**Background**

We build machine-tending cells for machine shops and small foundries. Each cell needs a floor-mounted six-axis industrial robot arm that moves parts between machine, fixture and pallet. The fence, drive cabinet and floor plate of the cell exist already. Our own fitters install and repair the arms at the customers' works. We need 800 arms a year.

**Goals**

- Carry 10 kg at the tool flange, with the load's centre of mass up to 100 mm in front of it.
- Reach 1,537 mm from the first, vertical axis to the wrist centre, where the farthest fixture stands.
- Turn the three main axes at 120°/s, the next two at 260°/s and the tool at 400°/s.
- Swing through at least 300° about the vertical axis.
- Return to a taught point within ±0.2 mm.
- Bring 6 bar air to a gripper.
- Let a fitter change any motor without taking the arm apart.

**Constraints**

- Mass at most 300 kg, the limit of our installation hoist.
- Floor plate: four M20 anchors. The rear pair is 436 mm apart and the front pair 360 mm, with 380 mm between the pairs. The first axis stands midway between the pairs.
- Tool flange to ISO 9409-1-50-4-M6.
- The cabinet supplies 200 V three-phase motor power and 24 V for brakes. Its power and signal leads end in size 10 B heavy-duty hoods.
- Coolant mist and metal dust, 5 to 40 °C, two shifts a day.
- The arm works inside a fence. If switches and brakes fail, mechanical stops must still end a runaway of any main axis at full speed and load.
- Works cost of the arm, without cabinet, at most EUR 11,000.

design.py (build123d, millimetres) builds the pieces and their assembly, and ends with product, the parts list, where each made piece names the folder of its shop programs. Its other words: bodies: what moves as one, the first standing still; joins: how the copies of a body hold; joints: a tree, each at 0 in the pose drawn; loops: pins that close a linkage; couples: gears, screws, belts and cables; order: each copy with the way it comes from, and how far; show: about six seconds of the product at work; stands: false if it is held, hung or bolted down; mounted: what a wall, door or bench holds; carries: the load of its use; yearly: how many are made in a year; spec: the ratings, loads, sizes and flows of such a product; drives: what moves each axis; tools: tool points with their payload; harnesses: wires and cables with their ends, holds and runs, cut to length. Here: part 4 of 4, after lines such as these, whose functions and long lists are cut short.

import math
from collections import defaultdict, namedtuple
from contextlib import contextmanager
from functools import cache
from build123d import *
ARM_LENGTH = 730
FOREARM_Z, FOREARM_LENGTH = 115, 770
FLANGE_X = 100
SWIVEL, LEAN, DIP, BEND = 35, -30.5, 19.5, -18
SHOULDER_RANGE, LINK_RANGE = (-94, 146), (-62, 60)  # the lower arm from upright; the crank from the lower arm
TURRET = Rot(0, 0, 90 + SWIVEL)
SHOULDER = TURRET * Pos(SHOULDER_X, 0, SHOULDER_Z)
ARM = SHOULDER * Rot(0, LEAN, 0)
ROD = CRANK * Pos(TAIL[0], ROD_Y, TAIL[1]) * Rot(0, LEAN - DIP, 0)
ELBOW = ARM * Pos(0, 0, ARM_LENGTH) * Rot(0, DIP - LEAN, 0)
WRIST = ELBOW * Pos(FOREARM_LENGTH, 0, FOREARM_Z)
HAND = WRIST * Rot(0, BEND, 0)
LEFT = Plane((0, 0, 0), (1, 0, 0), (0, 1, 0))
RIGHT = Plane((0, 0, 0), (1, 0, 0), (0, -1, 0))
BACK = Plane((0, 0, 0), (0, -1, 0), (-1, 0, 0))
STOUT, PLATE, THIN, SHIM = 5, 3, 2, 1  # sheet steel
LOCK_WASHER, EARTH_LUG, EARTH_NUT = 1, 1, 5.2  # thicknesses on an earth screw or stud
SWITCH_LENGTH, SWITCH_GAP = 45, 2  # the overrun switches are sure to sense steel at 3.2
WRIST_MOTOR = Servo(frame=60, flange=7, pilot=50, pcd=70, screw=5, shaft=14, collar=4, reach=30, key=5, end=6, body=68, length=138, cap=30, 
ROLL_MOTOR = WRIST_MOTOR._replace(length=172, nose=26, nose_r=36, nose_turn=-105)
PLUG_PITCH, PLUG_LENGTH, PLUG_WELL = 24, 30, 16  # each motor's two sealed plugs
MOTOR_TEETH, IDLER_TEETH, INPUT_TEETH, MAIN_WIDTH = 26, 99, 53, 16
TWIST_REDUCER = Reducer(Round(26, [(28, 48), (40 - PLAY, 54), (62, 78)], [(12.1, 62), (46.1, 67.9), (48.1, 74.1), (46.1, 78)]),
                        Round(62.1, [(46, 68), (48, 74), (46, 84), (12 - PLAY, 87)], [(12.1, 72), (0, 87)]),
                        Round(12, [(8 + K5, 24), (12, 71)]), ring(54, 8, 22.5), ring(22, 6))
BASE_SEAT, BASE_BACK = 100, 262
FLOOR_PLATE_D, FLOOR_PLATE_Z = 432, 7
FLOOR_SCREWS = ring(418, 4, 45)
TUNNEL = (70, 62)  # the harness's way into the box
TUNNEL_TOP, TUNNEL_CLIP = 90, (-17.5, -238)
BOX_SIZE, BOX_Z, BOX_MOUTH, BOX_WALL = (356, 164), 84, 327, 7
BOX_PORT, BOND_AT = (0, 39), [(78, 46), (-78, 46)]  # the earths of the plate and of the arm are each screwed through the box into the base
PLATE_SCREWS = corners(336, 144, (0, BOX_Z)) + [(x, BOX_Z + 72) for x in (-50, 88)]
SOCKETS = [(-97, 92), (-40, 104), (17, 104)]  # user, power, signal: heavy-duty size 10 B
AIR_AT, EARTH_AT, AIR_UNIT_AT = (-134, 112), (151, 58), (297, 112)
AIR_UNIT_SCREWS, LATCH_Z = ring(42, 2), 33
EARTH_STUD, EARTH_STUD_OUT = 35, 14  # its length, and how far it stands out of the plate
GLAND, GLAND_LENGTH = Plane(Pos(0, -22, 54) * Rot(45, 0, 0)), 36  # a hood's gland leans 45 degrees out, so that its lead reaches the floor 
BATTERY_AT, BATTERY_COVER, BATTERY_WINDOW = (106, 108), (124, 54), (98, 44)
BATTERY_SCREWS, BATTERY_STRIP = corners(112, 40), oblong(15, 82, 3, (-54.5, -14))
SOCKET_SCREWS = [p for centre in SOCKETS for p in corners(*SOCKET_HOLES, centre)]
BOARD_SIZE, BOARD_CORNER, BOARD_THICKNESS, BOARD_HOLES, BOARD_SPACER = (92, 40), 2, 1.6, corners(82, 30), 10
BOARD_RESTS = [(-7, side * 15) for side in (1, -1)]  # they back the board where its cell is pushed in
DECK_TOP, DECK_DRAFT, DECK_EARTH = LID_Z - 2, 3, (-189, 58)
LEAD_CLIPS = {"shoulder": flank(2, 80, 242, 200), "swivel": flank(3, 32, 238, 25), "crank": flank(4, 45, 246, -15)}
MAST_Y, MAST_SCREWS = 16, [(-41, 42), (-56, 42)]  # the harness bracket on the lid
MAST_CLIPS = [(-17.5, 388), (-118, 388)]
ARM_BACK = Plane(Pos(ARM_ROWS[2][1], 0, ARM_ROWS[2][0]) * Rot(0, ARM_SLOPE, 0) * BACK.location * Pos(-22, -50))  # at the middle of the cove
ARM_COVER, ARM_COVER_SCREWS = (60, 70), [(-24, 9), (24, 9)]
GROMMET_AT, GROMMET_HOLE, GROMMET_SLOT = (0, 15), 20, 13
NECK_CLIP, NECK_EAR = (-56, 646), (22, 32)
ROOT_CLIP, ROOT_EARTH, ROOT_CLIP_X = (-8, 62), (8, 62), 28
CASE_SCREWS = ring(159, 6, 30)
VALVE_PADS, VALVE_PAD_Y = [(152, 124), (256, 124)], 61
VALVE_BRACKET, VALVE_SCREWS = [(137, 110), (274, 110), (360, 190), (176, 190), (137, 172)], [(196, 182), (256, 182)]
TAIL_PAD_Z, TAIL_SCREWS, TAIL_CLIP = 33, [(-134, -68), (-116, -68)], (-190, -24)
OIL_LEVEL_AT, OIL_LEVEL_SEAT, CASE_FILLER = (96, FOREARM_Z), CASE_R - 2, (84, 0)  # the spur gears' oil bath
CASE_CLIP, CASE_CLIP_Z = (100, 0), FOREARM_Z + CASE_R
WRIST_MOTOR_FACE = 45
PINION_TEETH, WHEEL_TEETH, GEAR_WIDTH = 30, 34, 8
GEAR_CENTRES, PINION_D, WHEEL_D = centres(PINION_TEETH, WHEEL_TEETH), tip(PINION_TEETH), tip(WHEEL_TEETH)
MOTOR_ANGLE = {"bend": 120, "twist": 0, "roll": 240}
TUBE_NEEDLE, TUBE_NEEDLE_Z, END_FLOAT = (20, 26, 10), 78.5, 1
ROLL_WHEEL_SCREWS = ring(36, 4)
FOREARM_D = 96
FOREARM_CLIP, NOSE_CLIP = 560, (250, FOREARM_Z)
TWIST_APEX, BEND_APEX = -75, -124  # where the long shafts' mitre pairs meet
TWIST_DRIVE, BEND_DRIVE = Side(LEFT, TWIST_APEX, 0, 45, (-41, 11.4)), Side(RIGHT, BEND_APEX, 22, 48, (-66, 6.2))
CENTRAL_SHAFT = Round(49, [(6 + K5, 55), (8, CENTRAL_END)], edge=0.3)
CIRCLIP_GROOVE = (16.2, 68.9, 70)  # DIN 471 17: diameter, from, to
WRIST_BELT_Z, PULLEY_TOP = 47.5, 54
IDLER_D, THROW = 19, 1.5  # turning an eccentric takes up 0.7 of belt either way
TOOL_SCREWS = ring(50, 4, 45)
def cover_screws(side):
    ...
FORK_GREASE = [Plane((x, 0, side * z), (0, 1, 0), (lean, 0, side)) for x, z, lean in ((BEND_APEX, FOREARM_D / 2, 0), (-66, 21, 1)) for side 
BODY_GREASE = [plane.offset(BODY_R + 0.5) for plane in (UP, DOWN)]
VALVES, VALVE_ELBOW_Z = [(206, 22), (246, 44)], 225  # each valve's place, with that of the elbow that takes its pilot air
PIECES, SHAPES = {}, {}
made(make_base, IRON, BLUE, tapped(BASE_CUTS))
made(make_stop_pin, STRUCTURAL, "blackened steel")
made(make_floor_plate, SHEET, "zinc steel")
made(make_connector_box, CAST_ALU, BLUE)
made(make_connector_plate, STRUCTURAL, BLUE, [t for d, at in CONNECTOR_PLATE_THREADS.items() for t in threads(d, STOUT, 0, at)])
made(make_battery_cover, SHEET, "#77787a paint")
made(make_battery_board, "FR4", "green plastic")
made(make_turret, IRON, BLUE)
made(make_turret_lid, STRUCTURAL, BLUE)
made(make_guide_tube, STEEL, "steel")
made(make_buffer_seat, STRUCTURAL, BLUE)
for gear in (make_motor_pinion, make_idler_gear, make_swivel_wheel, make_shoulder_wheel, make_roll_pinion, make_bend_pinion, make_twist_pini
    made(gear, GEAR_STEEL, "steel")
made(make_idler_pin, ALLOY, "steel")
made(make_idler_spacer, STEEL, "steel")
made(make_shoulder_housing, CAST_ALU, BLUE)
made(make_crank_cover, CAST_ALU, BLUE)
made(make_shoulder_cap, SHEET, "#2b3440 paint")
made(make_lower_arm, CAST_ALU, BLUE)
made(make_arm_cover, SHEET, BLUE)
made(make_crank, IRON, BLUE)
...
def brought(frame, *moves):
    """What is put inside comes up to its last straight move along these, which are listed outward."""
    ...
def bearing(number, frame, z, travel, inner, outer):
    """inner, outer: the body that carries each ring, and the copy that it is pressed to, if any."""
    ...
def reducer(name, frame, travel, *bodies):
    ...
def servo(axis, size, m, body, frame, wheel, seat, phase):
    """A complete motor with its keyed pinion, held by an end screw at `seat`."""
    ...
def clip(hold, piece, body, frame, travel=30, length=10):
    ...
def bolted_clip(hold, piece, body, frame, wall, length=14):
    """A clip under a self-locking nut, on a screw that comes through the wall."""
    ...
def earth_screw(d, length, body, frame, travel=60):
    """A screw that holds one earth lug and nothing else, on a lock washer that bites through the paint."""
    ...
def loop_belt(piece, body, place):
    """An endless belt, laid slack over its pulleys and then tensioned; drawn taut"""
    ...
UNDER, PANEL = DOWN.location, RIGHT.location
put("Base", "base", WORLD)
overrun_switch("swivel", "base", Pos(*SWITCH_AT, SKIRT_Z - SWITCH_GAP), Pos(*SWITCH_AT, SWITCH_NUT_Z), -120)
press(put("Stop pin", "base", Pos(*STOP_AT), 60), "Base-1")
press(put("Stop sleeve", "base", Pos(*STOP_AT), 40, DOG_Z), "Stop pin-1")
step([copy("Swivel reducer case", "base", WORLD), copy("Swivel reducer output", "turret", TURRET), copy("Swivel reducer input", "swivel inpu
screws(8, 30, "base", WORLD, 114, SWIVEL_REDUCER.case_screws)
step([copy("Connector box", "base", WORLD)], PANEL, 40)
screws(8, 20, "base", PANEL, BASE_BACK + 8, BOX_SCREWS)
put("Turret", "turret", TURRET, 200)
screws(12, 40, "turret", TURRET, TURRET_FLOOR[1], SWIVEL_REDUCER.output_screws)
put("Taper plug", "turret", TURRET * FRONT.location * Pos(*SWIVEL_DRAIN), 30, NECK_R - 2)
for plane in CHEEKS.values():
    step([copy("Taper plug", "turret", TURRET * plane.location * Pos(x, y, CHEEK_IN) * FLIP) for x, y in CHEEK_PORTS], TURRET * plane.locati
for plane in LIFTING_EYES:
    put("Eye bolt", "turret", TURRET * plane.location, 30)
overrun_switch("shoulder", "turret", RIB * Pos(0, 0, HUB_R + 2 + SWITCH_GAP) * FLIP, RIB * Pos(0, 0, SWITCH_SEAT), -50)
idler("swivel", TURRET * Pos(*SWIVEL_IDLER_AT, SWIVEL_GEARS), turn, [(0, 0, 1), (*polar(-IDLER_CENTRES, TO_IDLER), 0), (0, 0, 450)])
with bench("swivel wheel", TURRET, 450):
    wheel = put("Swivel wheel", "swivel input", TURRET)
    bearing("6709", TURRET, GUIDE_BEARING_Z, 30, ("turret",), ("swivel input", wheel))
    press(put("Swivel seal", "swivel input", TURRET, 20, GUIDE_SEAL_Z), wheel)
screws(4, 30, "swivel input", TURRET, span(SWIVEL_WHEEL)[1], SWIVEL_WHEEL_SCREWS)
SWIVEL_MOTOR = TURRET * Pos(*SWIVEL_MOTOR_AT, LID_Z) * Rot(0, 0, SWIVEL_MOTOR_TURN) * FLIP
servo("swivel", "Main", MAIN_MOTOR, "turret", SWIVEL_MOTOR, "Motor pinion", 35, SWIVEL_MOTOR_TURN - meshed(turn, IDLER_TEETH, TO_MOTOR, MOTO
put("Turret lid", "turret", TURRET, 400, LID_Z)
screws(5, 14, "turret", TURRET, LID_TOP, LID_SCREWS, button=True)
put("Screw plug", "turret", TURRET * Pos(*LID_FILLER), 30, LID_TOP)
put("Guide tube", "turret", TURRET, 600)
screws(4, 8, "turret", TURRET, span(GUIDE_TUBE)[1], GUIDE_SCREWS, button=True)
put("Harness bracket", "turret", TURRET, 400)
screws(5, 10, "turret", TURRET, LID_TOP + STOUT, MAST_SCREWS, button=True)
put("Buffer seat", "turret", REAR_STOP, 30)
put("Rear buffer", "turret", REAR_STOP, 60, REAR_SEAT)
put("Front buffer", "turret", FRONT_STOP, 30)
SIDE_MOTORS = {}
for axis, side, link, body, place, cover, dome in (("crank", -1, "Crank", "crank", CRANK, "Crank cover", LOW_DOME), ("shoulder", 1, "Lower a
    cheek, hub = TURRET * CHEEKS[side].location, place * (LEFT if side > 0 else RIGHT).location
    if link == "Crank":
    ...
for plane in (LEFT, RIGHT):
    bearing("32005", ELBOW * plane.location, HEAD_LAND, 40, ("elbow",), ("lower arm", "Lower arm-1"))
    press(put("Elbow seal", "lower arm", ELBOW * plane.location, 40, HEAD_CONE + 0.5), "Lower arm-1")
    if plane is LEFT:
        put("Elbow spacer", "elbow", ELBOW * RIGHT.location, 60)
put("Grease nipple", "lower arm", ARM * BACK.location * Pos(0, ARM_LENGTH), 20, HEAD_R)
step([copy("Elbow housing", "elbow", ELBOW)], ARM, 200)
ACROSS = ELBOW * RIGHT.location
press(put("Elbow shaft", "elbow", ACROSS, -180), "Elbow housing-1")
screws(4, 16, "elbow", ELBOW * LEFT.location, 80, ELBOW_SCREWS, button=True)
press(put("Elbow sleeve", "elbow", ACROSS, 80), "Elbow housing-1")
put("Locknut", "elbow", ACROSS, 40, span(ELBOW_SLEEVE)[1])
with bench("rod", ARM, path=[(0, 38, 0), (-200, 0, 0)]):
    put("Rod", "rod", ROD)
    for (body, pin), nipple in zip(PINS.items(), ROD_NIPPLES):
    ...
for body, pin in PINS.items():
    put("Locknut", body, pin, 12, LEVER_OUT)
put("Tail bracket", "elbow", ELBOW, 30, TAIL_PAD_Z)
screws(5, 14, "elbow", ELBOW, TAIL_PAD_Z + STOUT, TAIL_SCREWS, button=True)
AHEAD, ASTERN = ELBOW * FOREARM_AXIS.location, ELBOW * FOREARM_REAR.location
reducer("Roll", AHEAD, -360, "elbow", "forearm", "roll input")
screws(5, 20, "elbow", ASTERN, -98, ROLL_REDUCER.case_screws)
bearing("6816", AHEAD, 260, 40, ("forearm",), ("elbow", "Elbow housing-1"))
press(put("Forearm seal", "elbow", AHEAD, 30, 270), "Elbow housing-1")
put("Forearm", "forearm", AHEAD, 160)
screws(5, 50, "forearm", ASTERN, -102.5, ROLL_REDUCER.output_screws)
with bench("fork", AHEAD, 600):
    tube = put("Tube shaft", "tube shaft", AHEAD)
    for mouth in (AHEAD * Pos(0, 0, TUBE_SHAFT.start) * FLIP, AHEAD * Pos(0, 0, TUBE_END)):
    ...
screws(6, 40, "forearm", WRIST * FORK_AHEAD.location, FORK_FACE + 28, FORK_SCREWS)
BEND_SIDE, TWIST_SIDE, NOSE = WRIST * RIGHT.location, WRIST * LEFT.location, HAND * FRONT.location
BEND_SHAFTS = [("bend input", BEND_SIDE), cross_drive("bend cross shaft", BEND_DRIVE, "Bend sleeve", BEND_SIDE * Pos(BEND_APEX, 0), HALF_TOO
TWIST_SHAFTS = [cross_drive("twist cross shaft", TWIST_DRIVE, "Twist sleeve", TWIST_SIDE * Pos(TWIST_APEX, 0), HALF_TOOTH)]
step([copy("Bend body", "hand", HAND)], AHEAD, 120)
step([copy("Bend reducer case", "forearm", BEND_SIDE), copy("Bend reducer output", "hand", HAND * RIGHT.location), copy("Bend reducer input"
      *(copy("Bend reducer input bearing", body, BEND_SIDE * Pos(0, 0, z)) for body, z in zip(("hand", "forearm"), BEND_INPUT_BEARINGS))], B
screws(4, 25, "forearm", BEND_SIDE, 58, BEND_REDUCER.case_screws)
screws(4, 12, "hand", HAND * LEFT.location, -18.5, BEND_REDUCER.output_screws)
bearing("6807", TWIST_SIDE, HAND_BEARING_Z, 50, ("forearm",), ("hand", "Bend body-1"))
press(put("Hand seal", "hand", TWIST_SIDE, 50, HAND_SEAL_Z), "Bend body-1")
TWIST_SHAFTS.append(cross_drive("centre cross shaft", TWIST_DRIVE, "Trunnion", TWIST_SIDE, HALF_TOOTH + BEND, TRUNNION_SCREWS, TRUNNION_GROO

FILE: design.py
with bench("twist unit", NOSE, 70):
    reducer("Twist", NOSE, 0, "hand", "flange", "twist input")
    mitre("twist input", NOSE)
screws(3, 30, "hand", NOSE, 78, TWIST_REDUCER.case_screws)
put("Tool flange", "flange", NOSE, 30)
screws(4, 12, "flange", NOSE, 89.5, TWIST_REDUCER.output_screws)
for name, side, frame, shafts in (("Bend", BEND_DRIVE, BEND_SIDE, BEND_SHAFTS), ("Twist", TWIST_DRIVE, TWIST_SIDE, TWIST_SHAFTS)):
    axis, raised = name.lower(), frame * Pos(0, 0, side.rise)
    for body, shaft in shafts:
        put("Pulley", body, shaft, 20, side.rise)
    loop_belt(f"{name} belt", "forearm", raised * Pos(0, 0, WRIST_BELT_Z))
    for body, shaft in shafts:
        put("Pulley flange", body, shaft, 20, PULLEY_TOP + side.rise)
        screws(3, 6, body, shaft, PULLEY_TOP + SHIM + side.rise, button=True)
    roller = IDLER_AT[axis] = raised * Pos(*side.idler, WRIST_BELT_Z)
    put(f"{name} eccentric", "forearm", frame * Pos(*side.idler), 60)
    bearing("698", roller, 0, 20, ("forearm",), (f"{axis} idler",))
    put("Idler washer", "forearm", roller * Pos(THROW, 0), 20, 6)
    screws(3, 40 if side.rise else 20, "forearm", roller, 6.8, [(THROW, 0)], button=not side.rise)
    put(f"{name} cover", "forearm", frame, 60)
    screws(4, 40 if side.rise else 16, "forearm", raised, 50, cover_screws(side))
for plane in FORK_GREASE:
    grub(6, 6, "forearm", WRIST * plane.location, -0.3)
put("Grease nipple", "hand", HAND * BODY_GREASE[0].location, 20)
grub(6, 6, "hand", HAND * BODY_GREASE[1].location, -0.3)

# Wheels, motor plate and wrist motors. Two wheels slide onto flats: a circlip shuts in the one, the end bearing the other.
with bench("roll wheel", AHEAD, -300):
    wheel = put("Roll wheel", "roll input", AHEAD)
    press(put("Tube needle bearing", "roll input", AHEAD, 30, TUBE_NEEDLE_Z), wheel)
    press(put("Roll seal", "roll input", AHEAD, 20, TUBE_NEEDLE_Z + TUBE_NEEDLE[2]), wheel)
screws(3, 12, "roll input", ASTERN, -82, ROLL_WHEEL_SCREWS)
put("Bend wheel", "tube shaft", AHEAD, -300)
snap(put("Circlip", "tube shaft", AHEAD * Rot(0, 0, 180), -300, CIRCLIP_GROOVE[2] - 1), "Tube shaft-1")
put("Twist wheel", "central shaft", AHEAD, -300)
bearing("626", AHEAD, CENTRAL_SHAFT.start, -300, ("central shaft", "Central shaft-1"), ("elbow",))
with brought(ELBOW, (0, 0, 20), (-300, 0, 0)):
    put("Motor plate", "elbow", AHEAD, -12)
screws(5, 35, "elbow", ASTERN, -WRIST_MOTOR_FACE, CASE_SCREWS)
WRIST_MOTORS = {axis: AHEAD * Rot(0, 0, angle) * Pos(GEAR_CENTRES, 0, WRIST_MOTOR_FACE) for axis, angle in MOTOR_ANGLE.items()}
for axis, frame in WRIST_MOTORS.items():
    servo(axis, *(("Roll", ROLL_MOTOR) if axis == "roll" else ("Wrist", WRIST_MOTOR)), "elbow", frame, f"{axis.capitalize()} pinion", 31, (180 + MOTOR_ANGLE[axis] * WHEEL_TEETH) / PINION_TEETH)
put("Screw plug", "elbow", ACROSS * Pos(*OIL_LEVEL_AT), 30, OIL_LEVEL_SEAT)
put("Taper plug", "elbow", ELBOW * Pos(*CASE_FILLER), 30, CASE_CLIP_Z)

# Valves and tool
VALVE_SIDE = ELBOW * LEFT.location
with bench("valves", VALVE_SIDE, 150):
    put("Valve bracket", "elbow", ACROSS, 0, -VALVE_PAD_Y - STOUT)
    step([copy("Valve block", "elbow", ELBOW)], ACROSS, 30)
    screws(4, 12, "elbow", VALVE_SIDE, VALVE_PAD_Y + STOUT, [(x, -z) for x, z in VALVE_SCREWS], button=True)
screws(6, 14, "elbow", VALVE_SIDE, VALVE_PAD_Y + STOUT, [(x, -z) for x, z in VALVE_PADS])
TOOL = NOSE * Pos(0, 0, FLANGE_X) * Rot(0, 0, 90)
put("Gripper", "flange", TOOL, 30)
screws(6, 20, "flange", TOOL, 10, TOOL_SCREWS)

# The harness is drawn in from the box, plugs first, and only then are its clips closed and its ways covered
MAST = TURRET * RIGHT.location * Pos(0, 0, -MAST_Y)
bolted_clip("tunnel", "Large clip", "base", Pos(*TUNNEL_CLIP, TUNNEL[1]) * FLIP, TUNNEL_TOP - TUNNEL[1], 40)
with brought(TURRET, (400, 0, 0)):
    bolted_clip("axis", "Large clip", "turret", MAST * Pos(*MAST_CLIPS[0]), STOUT)
with brought(TURRET, (-400, 0, 0)):
    bolted_clip("mast", "Small clip", "turret", MAST * Pos(*MAST_CLIPS[1], -STOUT) * Rot(0, 0, 120) * FLIP, STOUT)
    for motor in MOTORS.values():
        motor["plugs"] = [put(piece, motor["body"], socket, 40) for piece, socket in zip(("Motor plug", "Encoder plug"), motor["sockets"])]
for axis, plane in LEAD_CLIPS.items():
    clip(f"{axis} leads", "Lead clip", "turret", TURRET * plane.location)
EARTHS = {"turret": earth_screw(4, 8, "turret", TURRET * Pos(*DECK_EARTH, DECK_TOP))}
with brought(ARM, (0, 0, -60), (500, 0, 0)):
    EARTHS["lower arm"] = earth_screw(4, 10, "lower arm", ARM * BACK.location * Pos(*ROOT_EARTH, -ROOT_CLIP_X), 12)
    clip("arm root", "Small clip", "lower arm", ARM * BACK.location * Pos(*ROOT_CLIP, -ROOT_CLIP_X) * Rot(0, 0, 180), 12)
EAR_DRAFT = -NECK_CLIP[0] * math.tan(math.radians(1))
bolted_clip("arm top", "Small clip", "lower arm", ARM * RIGHT.location * Pos(*NECK_CLIP, -NECK_EAR[0] - EAR_DRAFT) * Rot(0, -1, 0), NECK_EAR[1] - NECK_EAR[0] - 2 * EAR_DRAFT + 0.1, 16)
clip("tail", "Small clip", "elbow", ELBOW * Pos(*TAIL_CLIP, TAIL_PAD_Z + STOUT) * Rot(0, 0, 90), length=8)
clip("case", "Valve clip", "elbow", ELBOW * Pos(*CASE_CLIP, CASE_CLIP_Z) * Rot(0, 0, -90), length=8)
clip("nose", "Hose clip", "elbow", ACROSS * Pos(*NOSE_CLIP, VALVE_PAD_Y))
clip("forearm", "Hose clip", "forearm", ACROSS * Pos(FOREARM_CLIP, FOREARM_Z, FOREARM_D / 2) * Rot(0, 0, -90))
WINDOW = ARM * ARM_BACK.location
with brought(ARM, (0, 200, 0)):
    cover = put("Arm cover", "lower arm", WINDOW, 30)
    snap(put("Grommet", "lower arm", WINDOW * Pos(*GROMMET_AT), 30), cover)
    step([copy("Small lock washer", "lower arm", WINDOW * Pos(x, y, THIN)) for x, y in ARM_COVER_SCREWS], WINDOW, 30)  # they earth the cover to the arm
    closed = screws(4, 10, "lower arm", WINDOW, THIN + LOCK_WASHER, ARM_COVER_SCREWS, button=True, travel=30)[0]
HOLDS["window"] = {"by": "Grommet-1", "at": point(WINDOW, *GROMMET_AT, THIN / 2), "along": way(WINDOW), "after": closed}
put("Floor plate", "base", UNDER, 60, -FLOOR_PLATE_Z)
screws(5, 12, "base", UNDER, PLATE - FLOOR_PLATE_Z, FLOOR_SCREWS, button=True)

# Connector plate, battery and air unit
FACE = PANEL * Pos(0, 0, BOX_MOUTH + STOUT)
BATTERY = FACE * Pos(*BATTERY_AT)
AIR_UNIT, AIR_ELBOW = BACK.location * Pos(*AIR_UNIT_AT, 176), FACE * Pos(*AIR_AT) * Rot(0, 0, -15)
put("Air unit", "base", AIR_UNIT, 100)
screws(4, 10, "base", AIR_UNIT, 4, AIR_UNIT_SCREWS, button=True)
for name, at in zip(("bond", "base"), BOND_AT):
    EARTHS[name] = earth_screw(6, 20, "base", PANEL * Pos(*at, BASE_BACK + 9), 80)
# The earth stud is locked in the plate from both sides, and each of its ends takes one lug under a nut of its own
STUD_ENDS = {"outside": FACE * Pos(*EARTH_AT), "inside": FACE * Pos(*EARTH_AT, -STOUT) * FLIP}
LUG_SEAT = LOCK_WASHER + EARTH_NUT
with bench("connector plate", PANEL, 60):
    put("Connector plate", "base", PANEL, 0, BOX_MOUTH)
    step([copy("Socket", "base", FACE * Pos(*at)) for at in SOCKETS], FACE, 30)
    screws(4, 8, "base", FACE, 4, SOCKET_SCREWS, button=True)
    put("Air elbow", "base", AIR_ELBOW, 70)
    put("Bulkhead nut", "base", AIR_ELBOW * FLIP, 30, STOUT)
    put("Earth stud", "base", STUD_ENDS["outside"], 50, EARTH_STUD_OUT)
    for stud in STUD_ENDS.values():
        put("Earth lock washer", "base", stud, 30)
        put("Earth nut", "base", stud, 30, LOCK_WASHER)
    put("Earth lock washer", "base", STUD_ENDS["inside"], 30, LUG_SEAT + EARTH_LUG)
    put("Earth nut", "base", STUD_ENDS["inside"], 30, LUG_SEAT + EARTH_LUG + LOCK_WASHER)
screws(6, 16, "base", FACE, 0, PLATE_SCREWS, button=True)
with bench("battery", PANEL, 60):
    put("Battery cover", "base", BATTERY)
    step([copy("Board spacer", "base", BATTERY * Pos(x, y, -BOARD_SPACER)) for x, y in BOARD_HOLES], BATTERY, -20)
    step([copy("Board rest", "base", BATTERY * Pos(x, y, -BOARD_SPACER)) for x, y in BOARD_RESTS], BATTERY, -20)
    screws(3, 6, "base", BATTERY, THIN, BOARD_HOLES + BOARD_RESTS, button=True)
    put("Battery board", "base", BATTERY * FLIP, 20, BOARD_SPACER)
    screws(3, 6, "base", BATTERY * FLIP, BOARD_SPACER + BOARD_THICKNESS, BOARD_HOLES, button=True)
screws(4, 6, "base", BATTERY, THIN, BATTERY_SCREWS, button=True)
for k, piece in enumerate(("Socket lid", "Hood", "Hood")):
    snap(put(piece, "base", FACE * Pos(*SOCKETS[k]), 60), f"Socket-{k + 1}")  # the socket's levers swing over its pins
put("Earth lock washer", "base", STUD_ENDS["outside"], 30, LUG_SEAT + EARTH_LUG)
put("Earth dome nut", "base", STUD_ENDS["outside"], 30, LUG_SEAT + EARTH_LUG + LOCK_WASHER)

def copies(piece):
    shape = SHAPES[piece]()
    return [place * shape for place in PLACES[piece]]


# ================================================================ Wiring
# Breaker, fuses, drives, contactors and stop buttons stand in the cabinet, which is left out. Rails
#   200 V three-phase from six drives, power socket: 6 A to each main motor, 2.5 A to each wrist motor; earth to every frame.
#   24 V from the brake relays, power socket: 0.5 A to each main brake, 0.3 A to each wrist brake. A stop drops drives and brakes alike.
#   5 V from the servo board, signal socket: 0.15 A to each encoder, in one screened cable with its data pair; the screen has a pin at each end.
#   3.6 V from the battery board: 0.1 mA to each encoder while the 5 V is off.
#   24 V of the safety board, signal socket: 10 mA through each overrun switch, in the contactors' circuit.
#   24 V of the I/O board, signal socket, and bridged to the user socket: 50 mA to each valve. The second valve is spare.
#   Earth: 6 mm2 from the cabinet to the plate's stud, and on from its inner end to a screw through the box into the base. A crimped star in the box
#   joins the power socket's earth terminal, the base, the turret, the lower arm and the leading earth contact of each motor plug.
#   Air at 6 bar comes to the filter regulator by the user's own hose.
AXES = ("swivel", "shoulder", "crank", "roll", "bend", "twist")


def end(on, by, frame, at, out, row=(1, 0, 0), **words):
    return {"on": on, "by": by, "at": point(frame, *at), "out": way(frame, *out), "row": way(frame, *row), **words}


def led(frame, *points):
    return [point(frame, *p) for p in points]


def sleeved(*via, cover="grey sleeve"):
    return {"via": list(via), "cover": cover}


ENDS = {name: end("Connector plate-1", "heavy-duty 42", FACE * Pos(*at), (0, -18, -12), (0, 0, -1), drawn=f"Socket-{k}", amps=10, keyed="coding pins")
        for k, (name, at) in enumerate(zip(("user", "power", "signal"), SOCKETS), 1)}
ENDS["battery"] = {"board": "Battery board-1", "ref": "J1"}
ENDS["air"] = end("Air elbow-1", "fitting", FACE * Pos(*AIR_AT), (0, 0, -16), (0, 0, -1))
ENDS["valve air"] = end("Valve block-1", "fitting", ELBOW, (178, 18, 188), (-1, 0, 0), (0, 1, 0))
ENDS["valves"] = end("Valve block-1", "JST XH 3", ELBOW, (197, 40, 208), (-1, 0, 0), (0, 1, 0))
WIRES = [[net, f"signal.{pin}", f"{to}.{k}", f"AWG26 {colour} flex", 0.1] for to in ("valves", "user")
         for k, (net, pin, colour) in enumerate((("VALVE 1", 41, "yellow"), ("VALVE 2", 42, "orange"), ("VALVE 0V", 36, "blue")), 1)]
ENDS["earth star"] = {"by": "splice", "at": [-52, -296, 44], "along": [1, 0, 0]}
WIRES.append(["PE", "power.PE", "earth star.1", "2.5 mm2 green-yellow PTFE flex"])
for name, size, section, out in (("base", 6, 2.5, (-1, 0, 0)), ("turret", 4, 1.5, (1, -0.3, 0)), ("lower arm", 4, 1.5, (0, 1, 0))):
    screw, frame = EARTHS[name]
    ENDS[f"{name} earth"] = end(screw, f"ring M{size}", frame, (0, 0, LOCK_WASHER), out, (0, 0, 1))
    WIRES.append(["PE", "earth star.1", f"{name} earth.1", f"{section} mm2 green-yellow PTFE flex"])
CABLES = [{"kind": "PU hose 4x2.5", "d": 4, "from": "air", "to": "valve air"}]
# Through axis 1 the wires lie loose, without a sleeve, from the tunnel to a clip high on the axis: each fine-stranded core twists by itself.
RUNS = [["air", 260, (-100, -292, 70), (-14, -270, 46), "tunnel"], ["user", 215, (-60, -292, 50), (-10, -270, 44), "tunnel"],
        sleeved("power", 165, (-8, -272, 50), "tunnel"), sleeved("signal", 165, (6, -272, 50), "tunnel"), sleeved("battery", 260, (100, -296, 76), (30, -292, 44), (10, -270, 44), "tunnel"),
        ["tunnel", 575, (0, -140, 36), (0, -55, 34), (0, -6, 72), (0, 0, 110), (0, 0, 270), "axis"],
        sleeved("axis", 175, *led(TURRET, (-45, 16, 436)), "mast"),
        sleeved("mast", 345, *led(TURRET, (-185, 48, 364), (-216, 100, 336), (-208, 160, 310), (-160, 196, 280)), "shoulder leads"),
        sleeved("mast", 222, *led(TURRET, (-175, 32, 345), (-198, 36, 280), (-210, 50, 238)), "swivel leads"),
        sleeved("mast", 232, *led(TURRET, (-160, 28, 345), (-186, 20, 285), (-184, -8, 246)), "crank leads"),
        ["tunnel", 100, (-12, -274, 34), "earth star", 90, (-108, -286, 45), "base earth"], ["mast", 150, *led(TURRET, (-148, 36, 340), (-158, 48, 284)), "turret earth"],
        ["arm root", 80, *led(ARM, (20, 12, 98)), "lower arm earth"],
        sleeved("axis", 220, *led(TURRET, (22, 12, 460), (62, 22, 525)), "arm root"),
        sleeved("arm root", 512, *led(ARM, (20, 22, 300), (8, 22, 520)), "window", 116, *led(ARM, (-62, 20, 585)), "arm top", cover="sleeve"),
        sleeved("arm top", 325, *led(ELBOW, (-80, 4, -10)), "tail"),
        sleeved("tail", 490, *led(ELBOW, (-232, -40, 58), (-190, -92, 84), (-80, -84, 140), (10, -32, 200)), "case", cover="blue shrink"),
        sleeved("case", 100, "valve air", cover="blue shrink"), sleeved("case", 130, "valves"),
        ["tunnel", 400, (24, -40, 12), (10, 80, 12), "swivel switch"], ["mast", 130, *led(TURRET, (-146, 50, 368), (-128, 76, 364)), "shoulder switch"],
        ["arm root", 130, *led(ARM, (14, 45, 105), (0, 60, 128)), "link switch"]]
for name, pins in (("swivel", (37, 38)), ("shoulder", (39, 40)), ("link", (6, 12))):
    switch, frame = SWITCHES[name]
    ENDS[f"{name} switch"] = end(switch, "M8 3", frame, (0, 0, -SWITCH_LENGTH), (0, 0, -1))
    WIRES += [[f"{name.upper()} OVERRUN {pole}", f"signal.{pin}", f"{name} switch.{n}", f"AWG26 {colour} flex", 0.01]
              for n, pin, pole, colour in zip((1, 3), pins, ("IN", "OUT"), ("brown", "blue"))]

# Each motor has a sealed power and encoder plug in its cap; the two leads run side by side.
WAYS = {"swivel": (245, TURRET, (-238, 120, 222), (-242, 134, 280)),
        "shoulder": (198, TURRET, (-50, 190, 250), (0, 236, 246)),
        "crank": (338, TURRET, (-110, -125, 226), (-55, -185, 226), (5, -240, 242)),
        "roll": (190, ELBOW, (-262, 5, 56)), "bend": (185, ELBOW, (-245, -22, 66), (-205, -42, 94)), "twist": (240, ELBOW, (-255, -8, 95), (-210, -2, 158))}
for n, axis in enumerate(AXES):
    main, name, motor = n < 3, axis.upper(), MOTORS[axis]
    length, frame, *points = WAYS[axis]
    for lead, by, side, socket, plug in zip(("motor", "encoder"), ("M12 power 6", "M12 8"), (1, -1), motor["sockets"], motor["plugs"]):
        ENDS[f"{axis} {lead}"] = end(motor["cap"], by, socket, (0, 0, PLUG_LENGTH), (0, 0, 1), drawn=plug, keyed="M and A coding; lead lengths and colour rings")
        RUNS.append(sleeved(f"{axis} leads" if main else "tail", length, *led(frame * Pos(0, 0 if main else -8 * side, 4 * side), *points), f"{axis} {lead}"))
    size, amps = ("0.75 mm2", 6) if main else ("AWG22", 2.5)
    cores = [("U", f"{size} red", amps), ("V", f"{size} white", amps), ("W", f"{size} blue", amps), ("BRAKE+", "AWG22 yellow", 0.5), ("BRAKE-", "AWG22 black", 0.5)]
    WIRES += [[f"{name} {net}", f"power.{5 * n + k}", f"{axis} motor.{k}", f"{wire} PTFE flex", load] for k, (net, wire, load) in enumerate(cores, 1)]
    WIRES.append(["PE", "earth star.1", f"{axis} motor.PE", f"{size} green-yellow PTFE flex"])
    WIRES += [[net, f"battery.{2 * n + k}", f"{axis} encoder.{5 + k}", f"AWG28 {colour} PTFE flex", 0.001] for k, net, colour in ((1, "BAT+", "orange"), (2, "BAT-", "grey"))]
    cores = [("5V", "red", 0.15), ("0V", "black", 0.15), ("DATA+", "blue", 0.02), ("DATA-", "white", 0.02), ("SCREEN", "grey", 0)]
    CABLES.append({"kind": "2x2x0.14 screened twisted pair torsion robot cable", "d": 3.6, "from": "signal", "to": f"{axis} encoder",
                   "cores": [[f"{name} {net}", str(6 * n + k), str(k), colour, load] for k, (net, colour, load) in enumerate(cores, 1)]})


def lead(name, kind, d, first, second, *via, colour="grey", **words):
    """A harness of one ready-made cable or hose."""
    return {"name": name, "ends": {"from": first, "to": second}, "runs": [sleeved("from", *via, "to", cover=f"{colour} shrink")], "cables": [{"kind": kind, "d": d, "from": "from", "to": "to"}], **words}


def to_cabinet(*at, out=(1, 2, 0)):
    return {"by": "open", "at": at, "out": out}


HOOD_ENDS = [end(f"Socket-{k + 1}", "heavy-duty 42", FACE * Pos(*SOCKETS[k]) * GLAND.location, (0, 0, GLAND_LENGTH), (0, 0, 1), drawn=f"Hood-{k}", keyed="coding pins") for k in (1, 2)]
BOND_SCREW, BOND = EARTHS["bond"]
HARNESSES = [
    {"name": "Arm", "after": "Gripper-1", "ends": ENDS, "holds": HOLDS, "runs": RUNS, "wires": WIRES, "cables": CABLES},
    # 18 phases, 12 brake cores and earth; derated for the loaded cores, each bears 8 A
    lead("Power", "32x1 screened motor cable, flex", 18, HOOD_ENDS[0], to_cabinet(-85, -585, 14), 193, (-42, -450, 24), (-54, -510, 10)),
    lead("Signal", "18-pair screened twisted pair encoder and signal cable, flex", 9, HOOD_ENDS[1], to_cabinet(-75, -625, 6), 245, (12, -450, 22), (-14, -510, 6)),
    lead("Air supply", "PU hose", 4, end("Air unit-1", "fitting", AIR_UNIT, (16, 0, 28), (1, 0, 0), (0, 1, 0)), end("Air elbow-1", "fitting", AIR_ELBOW, (0, -20, 15), (0, -1, 0)),
         180, (-203, -338, 85), (-192, -345, 45), (-160, -345, 45), colour="blue"),
    lead("Gripper", "twin PU hose, flex", 8.4, end("Valve block-1", "fitting", ELBOW, (246, -12, 206), (0, -1, 0)), end("Gripper-1", "fitting", HAND, (FLANGE_X + 28, -32, 26), (0, 0.2, 1)),
         135, *led(ELBOW, (256, -60, 180)), "nose", 470, *led(ELBOW, (285, -70, 40), (360, -45, 15), (450, -55, 75)), "forearm",
         850, *led(ELBOW, (655, -62, 83), (750, -30, 16), (877, 0, 10), (975, 10, 78), (1015, 0, 176), (985, -20, 245), (915, -35, 245)),
         after="Gripper-1", holds={name: HOLDS.pop(name) for name in ("nose", "forearm")}),
    *[lead(f"Pilot air {k}", "PU hose", 4, end("Valve block-1", "fitting", ELBOW, (178, y + 8, 188), (-1, 0, 0), (0, 1, 0)),
           end("Valve block-1", "fitting", ELBOW, (x - 14, y, VALVE_ELBOW_Z), (-1, 0, 0), (0, 1, 0)), x - 66, *led(ELBOW, (128, y + 6, 212)), colour="blue") for k, (x, y) in enumerate(VALVES, 1)],
    {"name": "Bond", "after": BOND_SCREW, "runs": [["base", 160, (112, -296, 22), "stud"]], "wires": [["PE", "base.1", "stud.1", "6 mm2 green-yellow flex"]],
     "ends": {"base": end(BOND_SCREW, "ring M6", BOND, (0, 0, LOCK_WASHER), (1, 0, 0), (0, 0, 1)), "stud": end("Earth stud-1", "ring M6", STUD_ENDS["inside"], (0, 0, LUG_SEAT), (-1, 0, 0), (0, 0, 1))}},
    {"name": "Earth", "after": "Hood-2", "ends": {"stud": end("Earth stud-1", "ring M6", STUD_ENDS["outside"], (0, 0, LUG_SEAT), (0, -1, 0), (0, 0, 1)), "cabinet": to_cabinet(30, -440, 3, out=(1, 0, 0))},
     "runs": [sleeved("stud", 180, (140, -356, 14), (100, -395, 4), "cabinet")], "wires": [["PE", "stud.1", "cabinet.1", "6 mm2 green-yellow flex"]]}]

if __name__ == "__main__":
    assembly = Compound(children=[
        *copies("Base"),  # Base
        *copies("Overrun switch"),  # Overrun switch
        *copies("Switch nut"),  # Switch nut
        *copies("Stop pin"),  # Stop pin
        *copies("Stop sleeve"),  # Stop sleeve
        *copies("Swivel reducer case"),  # Swivel reducer case
        *copies("Swivel reducer output"),  # Swivel reducer output
        *copies("Swivel reducer input"),  # Swivel reducer input
        *copies("Screw M8x30"),  # Screw M8x30
        *copies("Connector box"),  # Connector box
        *copies("Screw M8x20"),  # Screw M8x20
        *copies("Turret"),  # Turret
        *copies("Screw M12x40"),  # Screw M12x40
        *copies("Taper plug"),  # Taper plug
        *copies("Eye bolt"),  # Eye bolt
        *copies("Idler spacer"),  # Idler spacer
        *copies("Idler gear"),  # Idler gear
        *copies("Bearing 6903 inner ring"),  # Bearing 6903 inner ring
        *copies("Bearing 6903 outer ring"),  # Bearing 6903 outer ring
        *copies("Idler pin"),  # Idler pin
        *copies("Swivel wheel"),  # Swivel wheel
        *copies("Bearing 6709 inner ring"),  # Bearing 6709 inner ring
        *copies("Bearing 6709 outer ring"),  # Bearing 6709 outer ring
        *copies("Swivel seal"),  # Swivel seal
        *copies("Screw M4x30"),  # Screw M4x30
        *copies("Main motor frame"),  # Main motor frame
        *copies("Main motor stator"),  # Main motor stator
        *copies("Main motor brake"),  # Main motor brake
        *copies("Main motor encoder"),  # Main motor encoder
        *copies("Main motor cap"),  # Main motor cap
        *copies("Main motor rotor"),  # Main motor rotor
        *copies("Motor pinion"),  # Motor pinion
        *copies("End washer M8"),  # End washer M8
        *copies("Button screw M8x20"),  # Button screw M8x20
        *copies("Screw M8x22"),  # Screw M8x22
        *copies("Turret lid"),  # Turret lid
        *copies("Button screw M5x14"),  # Button screw M5x14
        *copies("Screw plug"),  # Screw plug
        *copies("Guide tube"),  # Guide tube
        *copies("Button screw M4x8"),  # Button screw M4x8
        *copies("Harness bracket"),  # Harness bracket
        *copies("Button screw M5x10"),  # Button screw M5x10
        *copies("Buffer seat"),  # Buffer seat
        *copies("Rear buffer"),  # Rear buffer
        *copies("Front buffer"),  # Front buffer
        *copies("Crank"),  # Crank
        *copies("Shoulder reducer case"),  # Shoulder reducer case
        *copies("Shoulder reducer output"),  # Shoulder reducer output
        *copies("Shoulder reducer input"),  # Shoulder reducer input
        *copies("Screw M8x25"),  # Screw M8x25
        *copies("Screw M12x70"),  # Screw M12x70
        *copies("Shoulder wheel"),  # Shoulder wheel
        *copies("Dowel"),  # Dowel
        *copies("Crank cover"),  # Crank cover
        *copies("Bearing 6005 inner ring"),  # Bearing 6005 inner ring
        *copies("Bearing 6005 outer ring"),  # Bearing 6005 outer ring
        *copies("End washer M10"),  # End washer M10
        *copies("Screw M10x25"),  # Screw M10x25
        *copies("Shoulder cap"),  # Shoulder cap
        *copies("Button screw M4x10"),  # Button screw M4x10
        *copies("Lower arm"),  # Lower arm
        *copies("Buffer"),  # Buffer
        *copies("Set screw M12x12"),  # Set screw M12x12
        *copies("Shoulder housing"),  # Shoulder housing
        *copies("Bearing 32005 inner ring"),  # Bearing 32005 inner ring
        *copies("Bearing 32005 outer ring"),  # Bearing 32005 outer ring
        *copies("Elbow seal"),  # Elbow seal
        *copies("Elbow spacer"),  # Elbow spacer
        *copies("Grease nipple"),  # Grease nipple
        *copies("Elbow housing"),  # Elbow housing
        *copies("Elbow shaft"),  # Elbow shaft
        *copies("Button screw M4x16"),  # Button screw M4x16
        *copies("Elbow sleeve"),  # Elbow sleeve
        *copies("Locknut"),  # Locknut
        *copies("Rod"),  # Rod
        *copies("Snap ring 47"),  # Snap ring 47
        *copies("Bearing shield"),  # Bearing shield
        *copies("Eye spacer"),  # Eye spacer
        *copies("Rod pin"),  # Rod pin
        *copies("Rod spacer"),  # Rod spacer
        *copies("Tail bracket"),  # Tail bracket
        *copies("Roll reducer case"),  # Roll reducer case
        *copies("Roll reducer output"),  # Roll reducer output
        *copies("Roll reducer input"),  # Roll reducer input
        *copies("Screw M5x20"),  # Screw M5x20
        *copies("Bearing 6816 inner ring"),  # Bearing 6816 inner ring
        *copies("Bearing 6816 outer ring"),  # Bearing 6816 outer ring
        *copies("Forearm seal"),  # Forearm seal
        *copies("Forearm"),  # Forearm
        *copies("Screw M5x50"),  # Screw M5x50
        *copies("Tube shaft"),  # Tube shaft
        *copies("Needle bearing"),  # Needle bearing
        *copies("Central seal"),  # Central seal
        *copies("Tube race"),  # Tube race
        *copies("Bearing retainer"),  # Bearing retainer
        *copies("Tube seal"),  # Tube seal
        *copies("Bearing 6003 inner ring"),  # Bearing 6003 inner ring
        *copies("Bearing 6003 outer ring"),  # Bearing 6003 outer ring
        *copies("Large shim pack"),  # Large shim pack
        *copies("Hollow mitre gear"),  # Hollow mitre gear
        *copies("Set screw M3x3"),  # Set screw M3x3
        *copies("Central shaft"),  # Central shaft
        *copies("Snap ring 8"),  # Snap ring 8
        *copies("Shaft carrier"),  # Shaft carrier
        *copies("O-ring 37"),  # O-ring 37
        *copies("Bearing 608 inner ring"),  # Bearing 608 inner ring
        *copies("Bearing 608 outer ring"),  # Bearing 608 outer ring
        *copies("Snap ring 22"),  # Snap ring 22
        *copies("Thick shim pack"),  # Thick shim pack

        *copies("Mitre gear"),  # Mitre gear
        *copies("Set screw M3x6"),  # Set screw M3x6
        *copies("Wrist fork"),  # Wrist fork
        *copies("Screw M3x16"),  # Screw M3x16
        *copies("Screw M6x40"),  # Screw M6x40
        *copies("Bend cross shaft"),  # Bend cross shaft
        *copies("Bend sleeve"),  # Bend sleeve
        *copies("O-ring 32"),  # O-ring 32
        *copies("Cross seal"),  # Cross seal
        *copies("Bearing 698 inner ring"),  # Bearing 698 inner ring
        *copies("Bearing 698 outer ring"),  # Bearing 698 outer ring
        *copies("Shim pack"),  # Shim pack
        *copies("Button screw M3x10"),  # Button screw M3x10
        *copies("Twist cross shaft"),  # Twist cross shaft
        *copies("Twist sleeve"),  # Twist sleeve
        *copies("Bend body"),  # Bend body
        *copies("Bend reducer case"),  # Bend reducer case
        *copies("Bend reducer output"),  # Bend reducer output
        *copies("Bend reducer input"),  # Bend reducer input
        *copies("Bend reducer input bearing"),  # Bend reducer input bearing
        *copies("Screw M4x25"),  # Screw M4x25
        *copies("Screw M4x12"),  # Screw M4x12
        *copies("Bearing 6807 inner ring"),  # Bearing 6807 inner ring
        *copies("Bearing 6807 outer ring"),  # Bearing 6807 outer ring
        *copies("Hand seal"),  # Hand seal
        *copies("Trunnion"),  # Trunnion
        *copies("O-ring 45"),  # O-ring 45
        *copies("Twist reducer case"),  # Twist reducer case
        *copies("Twist reducer output"),  # Twist reducer output
        *copies("Twist reducer input"),  # Twist reducer input
        *copies("Screw M3x30"),  # Screw M3x30
        *copies("Tool flange"),  # Tool flange
        *copies("Pulley"),  # Pulley
        *copies("Bend belt"),  # Bend belt
        *copies("Pulley flange"),  # Pulley flange
        *copies("Button screw M3x6"),  # Button screw M3x6
        *copies("Bend eccentric"),  # Bend eccentric
        *copies("Idler washer"),  # Idler washer
        *copies("Screw M3x40"),  # Screw M3x40
        *copies("Bend cover"),  # Bend cover
        *copies("Screw M4x40"),  # Screw M4x40
        *copies("Twist belt"),  # Twist belt
        *copies("Twist eccentric"),  # Twist eccentric
        *copies("Button screw M3x20"),  # Button screw M3x20
        *copies("Twist cover"),  # Twist cover
        *copies("Screw M4x16"),  # Screw M4x16
        *copies("Set screw M6x6"),  # Set screw M6x6
        *copies("Roll wheel"),  # Roll wheel
        *copies("Tube needle bearing"),  # Tube needle bearing
        *copies("Roll seal"),  # Roll seal
        *copies("Screw M3x12"),  # Screw M3x12
        *copies("Bend wheel"),  # Bend wheel
        *copies("Circlip"),  # Circlip
        *copies("Twist wheel"),  # Twist wheel
        *copies("Bearing 626 inner ring"),  # Bearing 626 inner ring
        *copies("Bearing 626 outer ring"),  # Bearing 626 outer ring
        *copies("Motor plate"),  # Motor plate
        *copies("Screw M5x35"),  # Screw M5x35
        *copies("Wrist motor frame"),  # Wrist motor frame
        *copies("Wrist motor stator"),  # Wrist motor stator
        *copies("Wrist motor brake"),  # Wrist motor brake
        *copies("Wrist motor encoder"),  # Wrist motor encoder
        *copies("Wrist motor cap"),  # Wrist motor cap
        *copies("Wrist motor rotor"),  # Wrist motor rotor
        *copies("Bend pinion"),  # Bend pinion
        *copies("End washer M6"),  # End washer M6
        *copies("Screw M6x20"),  # Screw M6x20
        *copies("Screw M5x16"),  # Screw M5x16
        *copies("Twist pinion"),  # Twist pinion
        *copies("Roll motor frame"),  # Roll motor frame
        *copies("Roll motor stator"),  # Roll motor stator
        *copies("Roll motor brake"),  # Roll motor brake
        *copies("Roll motor encoder"),  # Roll motor encoder
        *copies("Roll motor cap"),  # Roll motor cap
        *copies("Roll motor rotor"),  # Roll motor rotor
        *copies("Roll pinion"),  # Roll pinion
        *copies("Valve bracket"),  # Valve bracket
        *copies("Valve block"),  # Valve block
        *copies("Button screw M4x12"),  # Button screw M4x12
        *copies("Screw M6x14"),  # Screw M6x14
        *copies("Gripper"),  # Gripper
        *copies("Button screw M5x40"),  # Button screw M5x40
        *copies("Large clip"),  # Large clip
        *copies("Clip nut"),  # Clip nut
        *copies("Small clip"),  # Small clip
        *copies("Motor plug"),  # Motor plug
        *copies("Encoder plug"),  # Encoder plug
        *copies("Lead clip"),  # Lead clip
        *copies("Small lock washer"),  # Small lock washer
        *copies("Screw M4x8"),  # Screw M4x8
        *copies("Screw M4x10"),  # Screw M4x10
        *copies("Button screw M5x16"),  # Button screw M5x16
        *copies("Button screw M5x8"),  # Button screw M5x8
        *copies("Valve clip"),  # Valve clip
        *copies("Hose clip"),  # Hose clip
        *copies("Arm cover"),  # Arm cover
        *copies("Grommet"),  # Grommet
        *copies("Floor plate"),  # Floor plate
        *copies("Button screw M5x12"),  # Button screw M5x12
        *copies("Air unit"),  # Air unit
        *copies("Earth lock washer"),  # Earth lock washer
        *copies("Connector plate"),  # Connector plate
        *copies("Socket"),  # Socket
        *copies("Air elbow"),  # Air elbow
        *copies("Bulkhead nut"),  # Bulkhead nut
        *copies("Earth stud"),  # Earth stud
        *copies("Earth nut"),  # Earth nut
        *copies("Button screw M6x16"),  # Button screw M6x16
        *copies("Battery cover"),  # Battery cover
        *copies("Board spacer"),  # Board spacer
        *copies("Board rest"),  # Board rest
        *copies("Battery board"),  # Battery board
        *copies("Button screw M4x6"),  # Button screw M4x6
        *copies("Socket lid"),  # Socket lid
        *copies("Hood"),  # Hood
        *copies("Earth dome nut"),  # Earth dome nut
    ])


# ================================================================ Motion
def hinge(name, on, moves, frame, limits=None, pose=0):
    return {"name": name, "type": "hinge", "on": on, "moves": moves, "at": point(frame, 0, 0, 0), "axis": way(frame), **({"range": [end - pose for end in limits]} if limits else {})}


def geared(follows, drive, between, **words):
    return {"follows": follows, "drive": drive, "between": between, **words}


def driven(joint, rated, peak, speed):
    return {"joint": joint, "by": MOTORS[joint]["drive"], "rated": rated, "peak": peak, "speed": speed, "brake": True}


def main_train(axis, number, wheel):
    return [geared(f"{axis} idler", f"{axis} input", [f"Idler gear-{number}", wheel], ratio=-INPUT_TEETH / IDLER_TEETH),
            geared(f"{axis} rotor", f"{axis} idler", [f"Motor pinion-{number}", f"Idler gear-{number}"], ratio=-IDLER_TEETH / MOTOR_TEETH)]


SPUR = -WHEEL_TEETH / PINION_TEETH
product = {
    "name": "Six-axis parallel-link industrial robot, 10 kg",
    "yearly": 800,
    "pieces": PIECES,
    "bodies": BODIES,
    "joins": JOINS,
    "joints": [
        hinge("swivel", "base", "turret", Pos(0, 0, 130), (-170, 170), SWIVEL),
        # Axes 2 and 3 share their ranges: the controller keeps the crank from 62 degrees behind the lower arm to 60 ahead of it,
        # and keeps the arm off the floor, the base's corners and the box. Each range is given as if it stood alone
        hinge("shoulder", "turret", "lower arm", SHOULDER * LEFT.location * Pos(0, 0, 100), SHOULDER_RANGE, LEAN),
        hinge("crank", "turret", "crank", SHOULDER * LEFT.location * Pos(0, 0, -100), (-150, 120), DIP),
        hinge("elbow", "lower arm", "elbow", ELBOW * LEFT.location),
        hinge("rod", "crank", "rod", ROD * LEFT.location),
        hinge("roll", "elbow", "forearm", AHEAD * Pos(0, 0, 120), (-180, 180)),
        hinge("bend", "forearm", "hand", TWIST_SIDE, (-135, 135), BEND),
        hinge("twist", "hand", "flange", NOSE * Pos(0, 0, 70), (-200, 200)),
        hinge("swivel input", "turret", "swivel input", Pos(0, 0, 130)),
        hinge("swivel rotor", "turret", "swivel rotor", SWIVEL_MOTOR * FLIP),
        hinge("shoulder input", "turret", "shoulder input", SHOULDER * LEFT.location * Pos(0, 0, 184)),
        hinge("shoulder rotor", "turret", "shoulder rotor", SIDE_MOTORS["shoulder"] * FLIP),
        hinge("crank input", "turret", "crank input", SHOULDER * RIGHT.location * Pos(0, 0, 184)),
        hinge("crank rotor", "turret", "crank rotor", SIDE_MOTORS["crank"] * FLIP),
        hinge("roll input", "elbow", "roll input", AHEAD * Pos(0, 0, 120)),
        hinge("tube shaft", "forearm", "tube shaft", AHEAD * Pos(0, 0, 620)),
        hinge("central shaft", "forearm", "central shaft", AHEAD * Pos(0, 0, 640)),
        hinge("bend cross shaft", "forearm", "bend cross shaft", TWIST_SIDE * Pos(BEND_APEX, 0, -34)),
        hinge("bend input", "forearm", "bend input", TWIST_SIDE * Pos(0, 0, -40)),
        hinge("twist cross shaft", "forearm", "twist cross shaft", TWIST_SIDE * Pos(TWIST_APEX, 0, 34)),
        hinge("centre cross shaft", "hand", "centre cross shaft", TWIST_SIDE * Pos(0, 0, 34)),  # its bearings sit in the fork, on the bend axis
        hinge("twist input", "hand", "twist input", NOSE * Pos(0, 0, 40)),
        *[hinge(f"{axis} idler", "forearm" if axis in WRIST_MOTORS else "turret", f"{axis} idler", frame * Pos(0, 0, 3)) for axis, frame in IDLER_AT.items()],
        *[hinge(f"{axis} rotor", "elbow", f"{axis} rotor", frame) for axis, frame in WRIST_MOTORS.items()]],
    "loops": [{"between": ["rod", "elbow"], "at": point(ROD, 0, 0, ARM_LENGTH), "axis": way(ROD, 0, 1, 0)}],
    # The wrist is a differential: the bend motor also turns with roll, and the twist motor with roll and bend. Each couple names one driver
    # The wrist's idlers run on the backs of open belts, which turns them round as crossing would
    "couples": [
        geared("swivel input", "swivel", ["Swivel reducer input-1", "Swivel reducer output-1"], ratio=70, unit=True),
        *main_train("swivel", 1, "Swivel wheel-1"),
        geared("crank input", "crank", ["Shoulder reducer input-1", "Shoulder reducer output-1"], ratio=-71, unit=True),
        *main_train("crank", 2, "Shoulder wheel-1"),
        geared("shoulder input", "shoulder", ["Shoulder reducer input-2", "Shoulder reducer output-2"], ratio=71, unit=True),
        *main_train("shoulder", 3, "Shoulder wheel-2"),
        geared("roll input", "roll", ["Roll reducer input-1", "Roll reducer output-1"], ratio=-79, unit=True),
        geared("roll rotor", "roll input", ["Roll pinion-1", "Roll wheel-1"], ratio=SPUR),
        geared("bend input", "bend", ["Bend reducer input-1", "Bend reducer output-1"], ratio=-100, unit=True),
        geared("bend cross shaft", "bend input", ["Pulley-2", "Pulley-1"], belt="Bend belt-1"),
        geared("bend idler", "bend input", ["Bearing 698 outer ring-7", "Pulley-1"], belt="Bend belt-1", crossed=True),
        geared("tube shaft", "bend cross shaft", ["Hollow mitre gear-1", "Mitre gear-2"], ratio=-1),
        geared("bend rotor", "tube shaft", ["Bend pinion-1", "Bend wheel-1"], ratio=SPUR),
        geared("twist input", "twist", ["Twist reducer input-1", "Twist reducer output-1"], ratio=-50, unit=True),
        geared("centre cross shaft", "twist input", ["Mitre gear-4", "Mitre gear-5"], ratio=-1),
        geared("twist cross shaft", "centre cross shaft", ["Pulley-3", "Pulley-4"], belt="Twist belt-1"),
        geared("twist idler", "centre cross shaft", ["Bearing 698 outer ring-8", "Pulley-4"], belt="Twist belt-1", crossed=True),
        geared("central shaft", "twist cross shaft", ["Mitre gear-1", "Mitre gear-3"], ratio=1),
        geared("twist rotor", "central shaft", ["Twist pinion-1", "Twist wheel-1"], ratio=SPUR)],
    "drives": [driven("swivel", 440, 1000, 120), driven("shoulder", 410, 1000, 120), driven("crank", 410, 1000, 120),
               driven("roll", 55, 110, 260), driven("bend", 31, 70, 260) | {"with": "roll"}, driven("twist", 16, 34, 400) | {"with": "roll"}],
    "tools": [{"on": "Tool flange-1", "at": point(HAND, FLANGE_X, 0, 0), "payload_kg": 10}],
    "harnesses": HARNESSES,
    "order": ORDER,
    "show": [{"move": {"swivel": -35, "shoulder": 110, "crank": -2, "bend": 90}, "seconds": 1.5},
             {"move": {"shoulder": 115, "crank": 10, "bend": 78, "twist": 90}, "seconds": 0.5},
             {"move": {"shoulder": 35, "crank": -25, "bend": 110}, "seconds": 1.1},
             {"move": {"swivel": -135, "roll": 90, "bend": -30, "twist": -130}, "seconds": 1.4},
             {"move": {"shoulder": 70, "crank": -15}, "seconds": 0.7},
             {"move": {"swivel": 0, "shoulder": 0, "crank": 0, "roll": 0, "bend": 0, "twist": 0}, "seconds": 1.6}],
    "carries": [{"on": ["Tool flange-1"], "newtons": 100}],
    "stands": False,  # anchored in a fenced cell: the open linkage has no guard of its own
    "mounted": ["Base-1"],
    "spec": {"grams": 300000, "volts": 200, "mates": [["Tool flange-1", "PCD 50"]]},
}
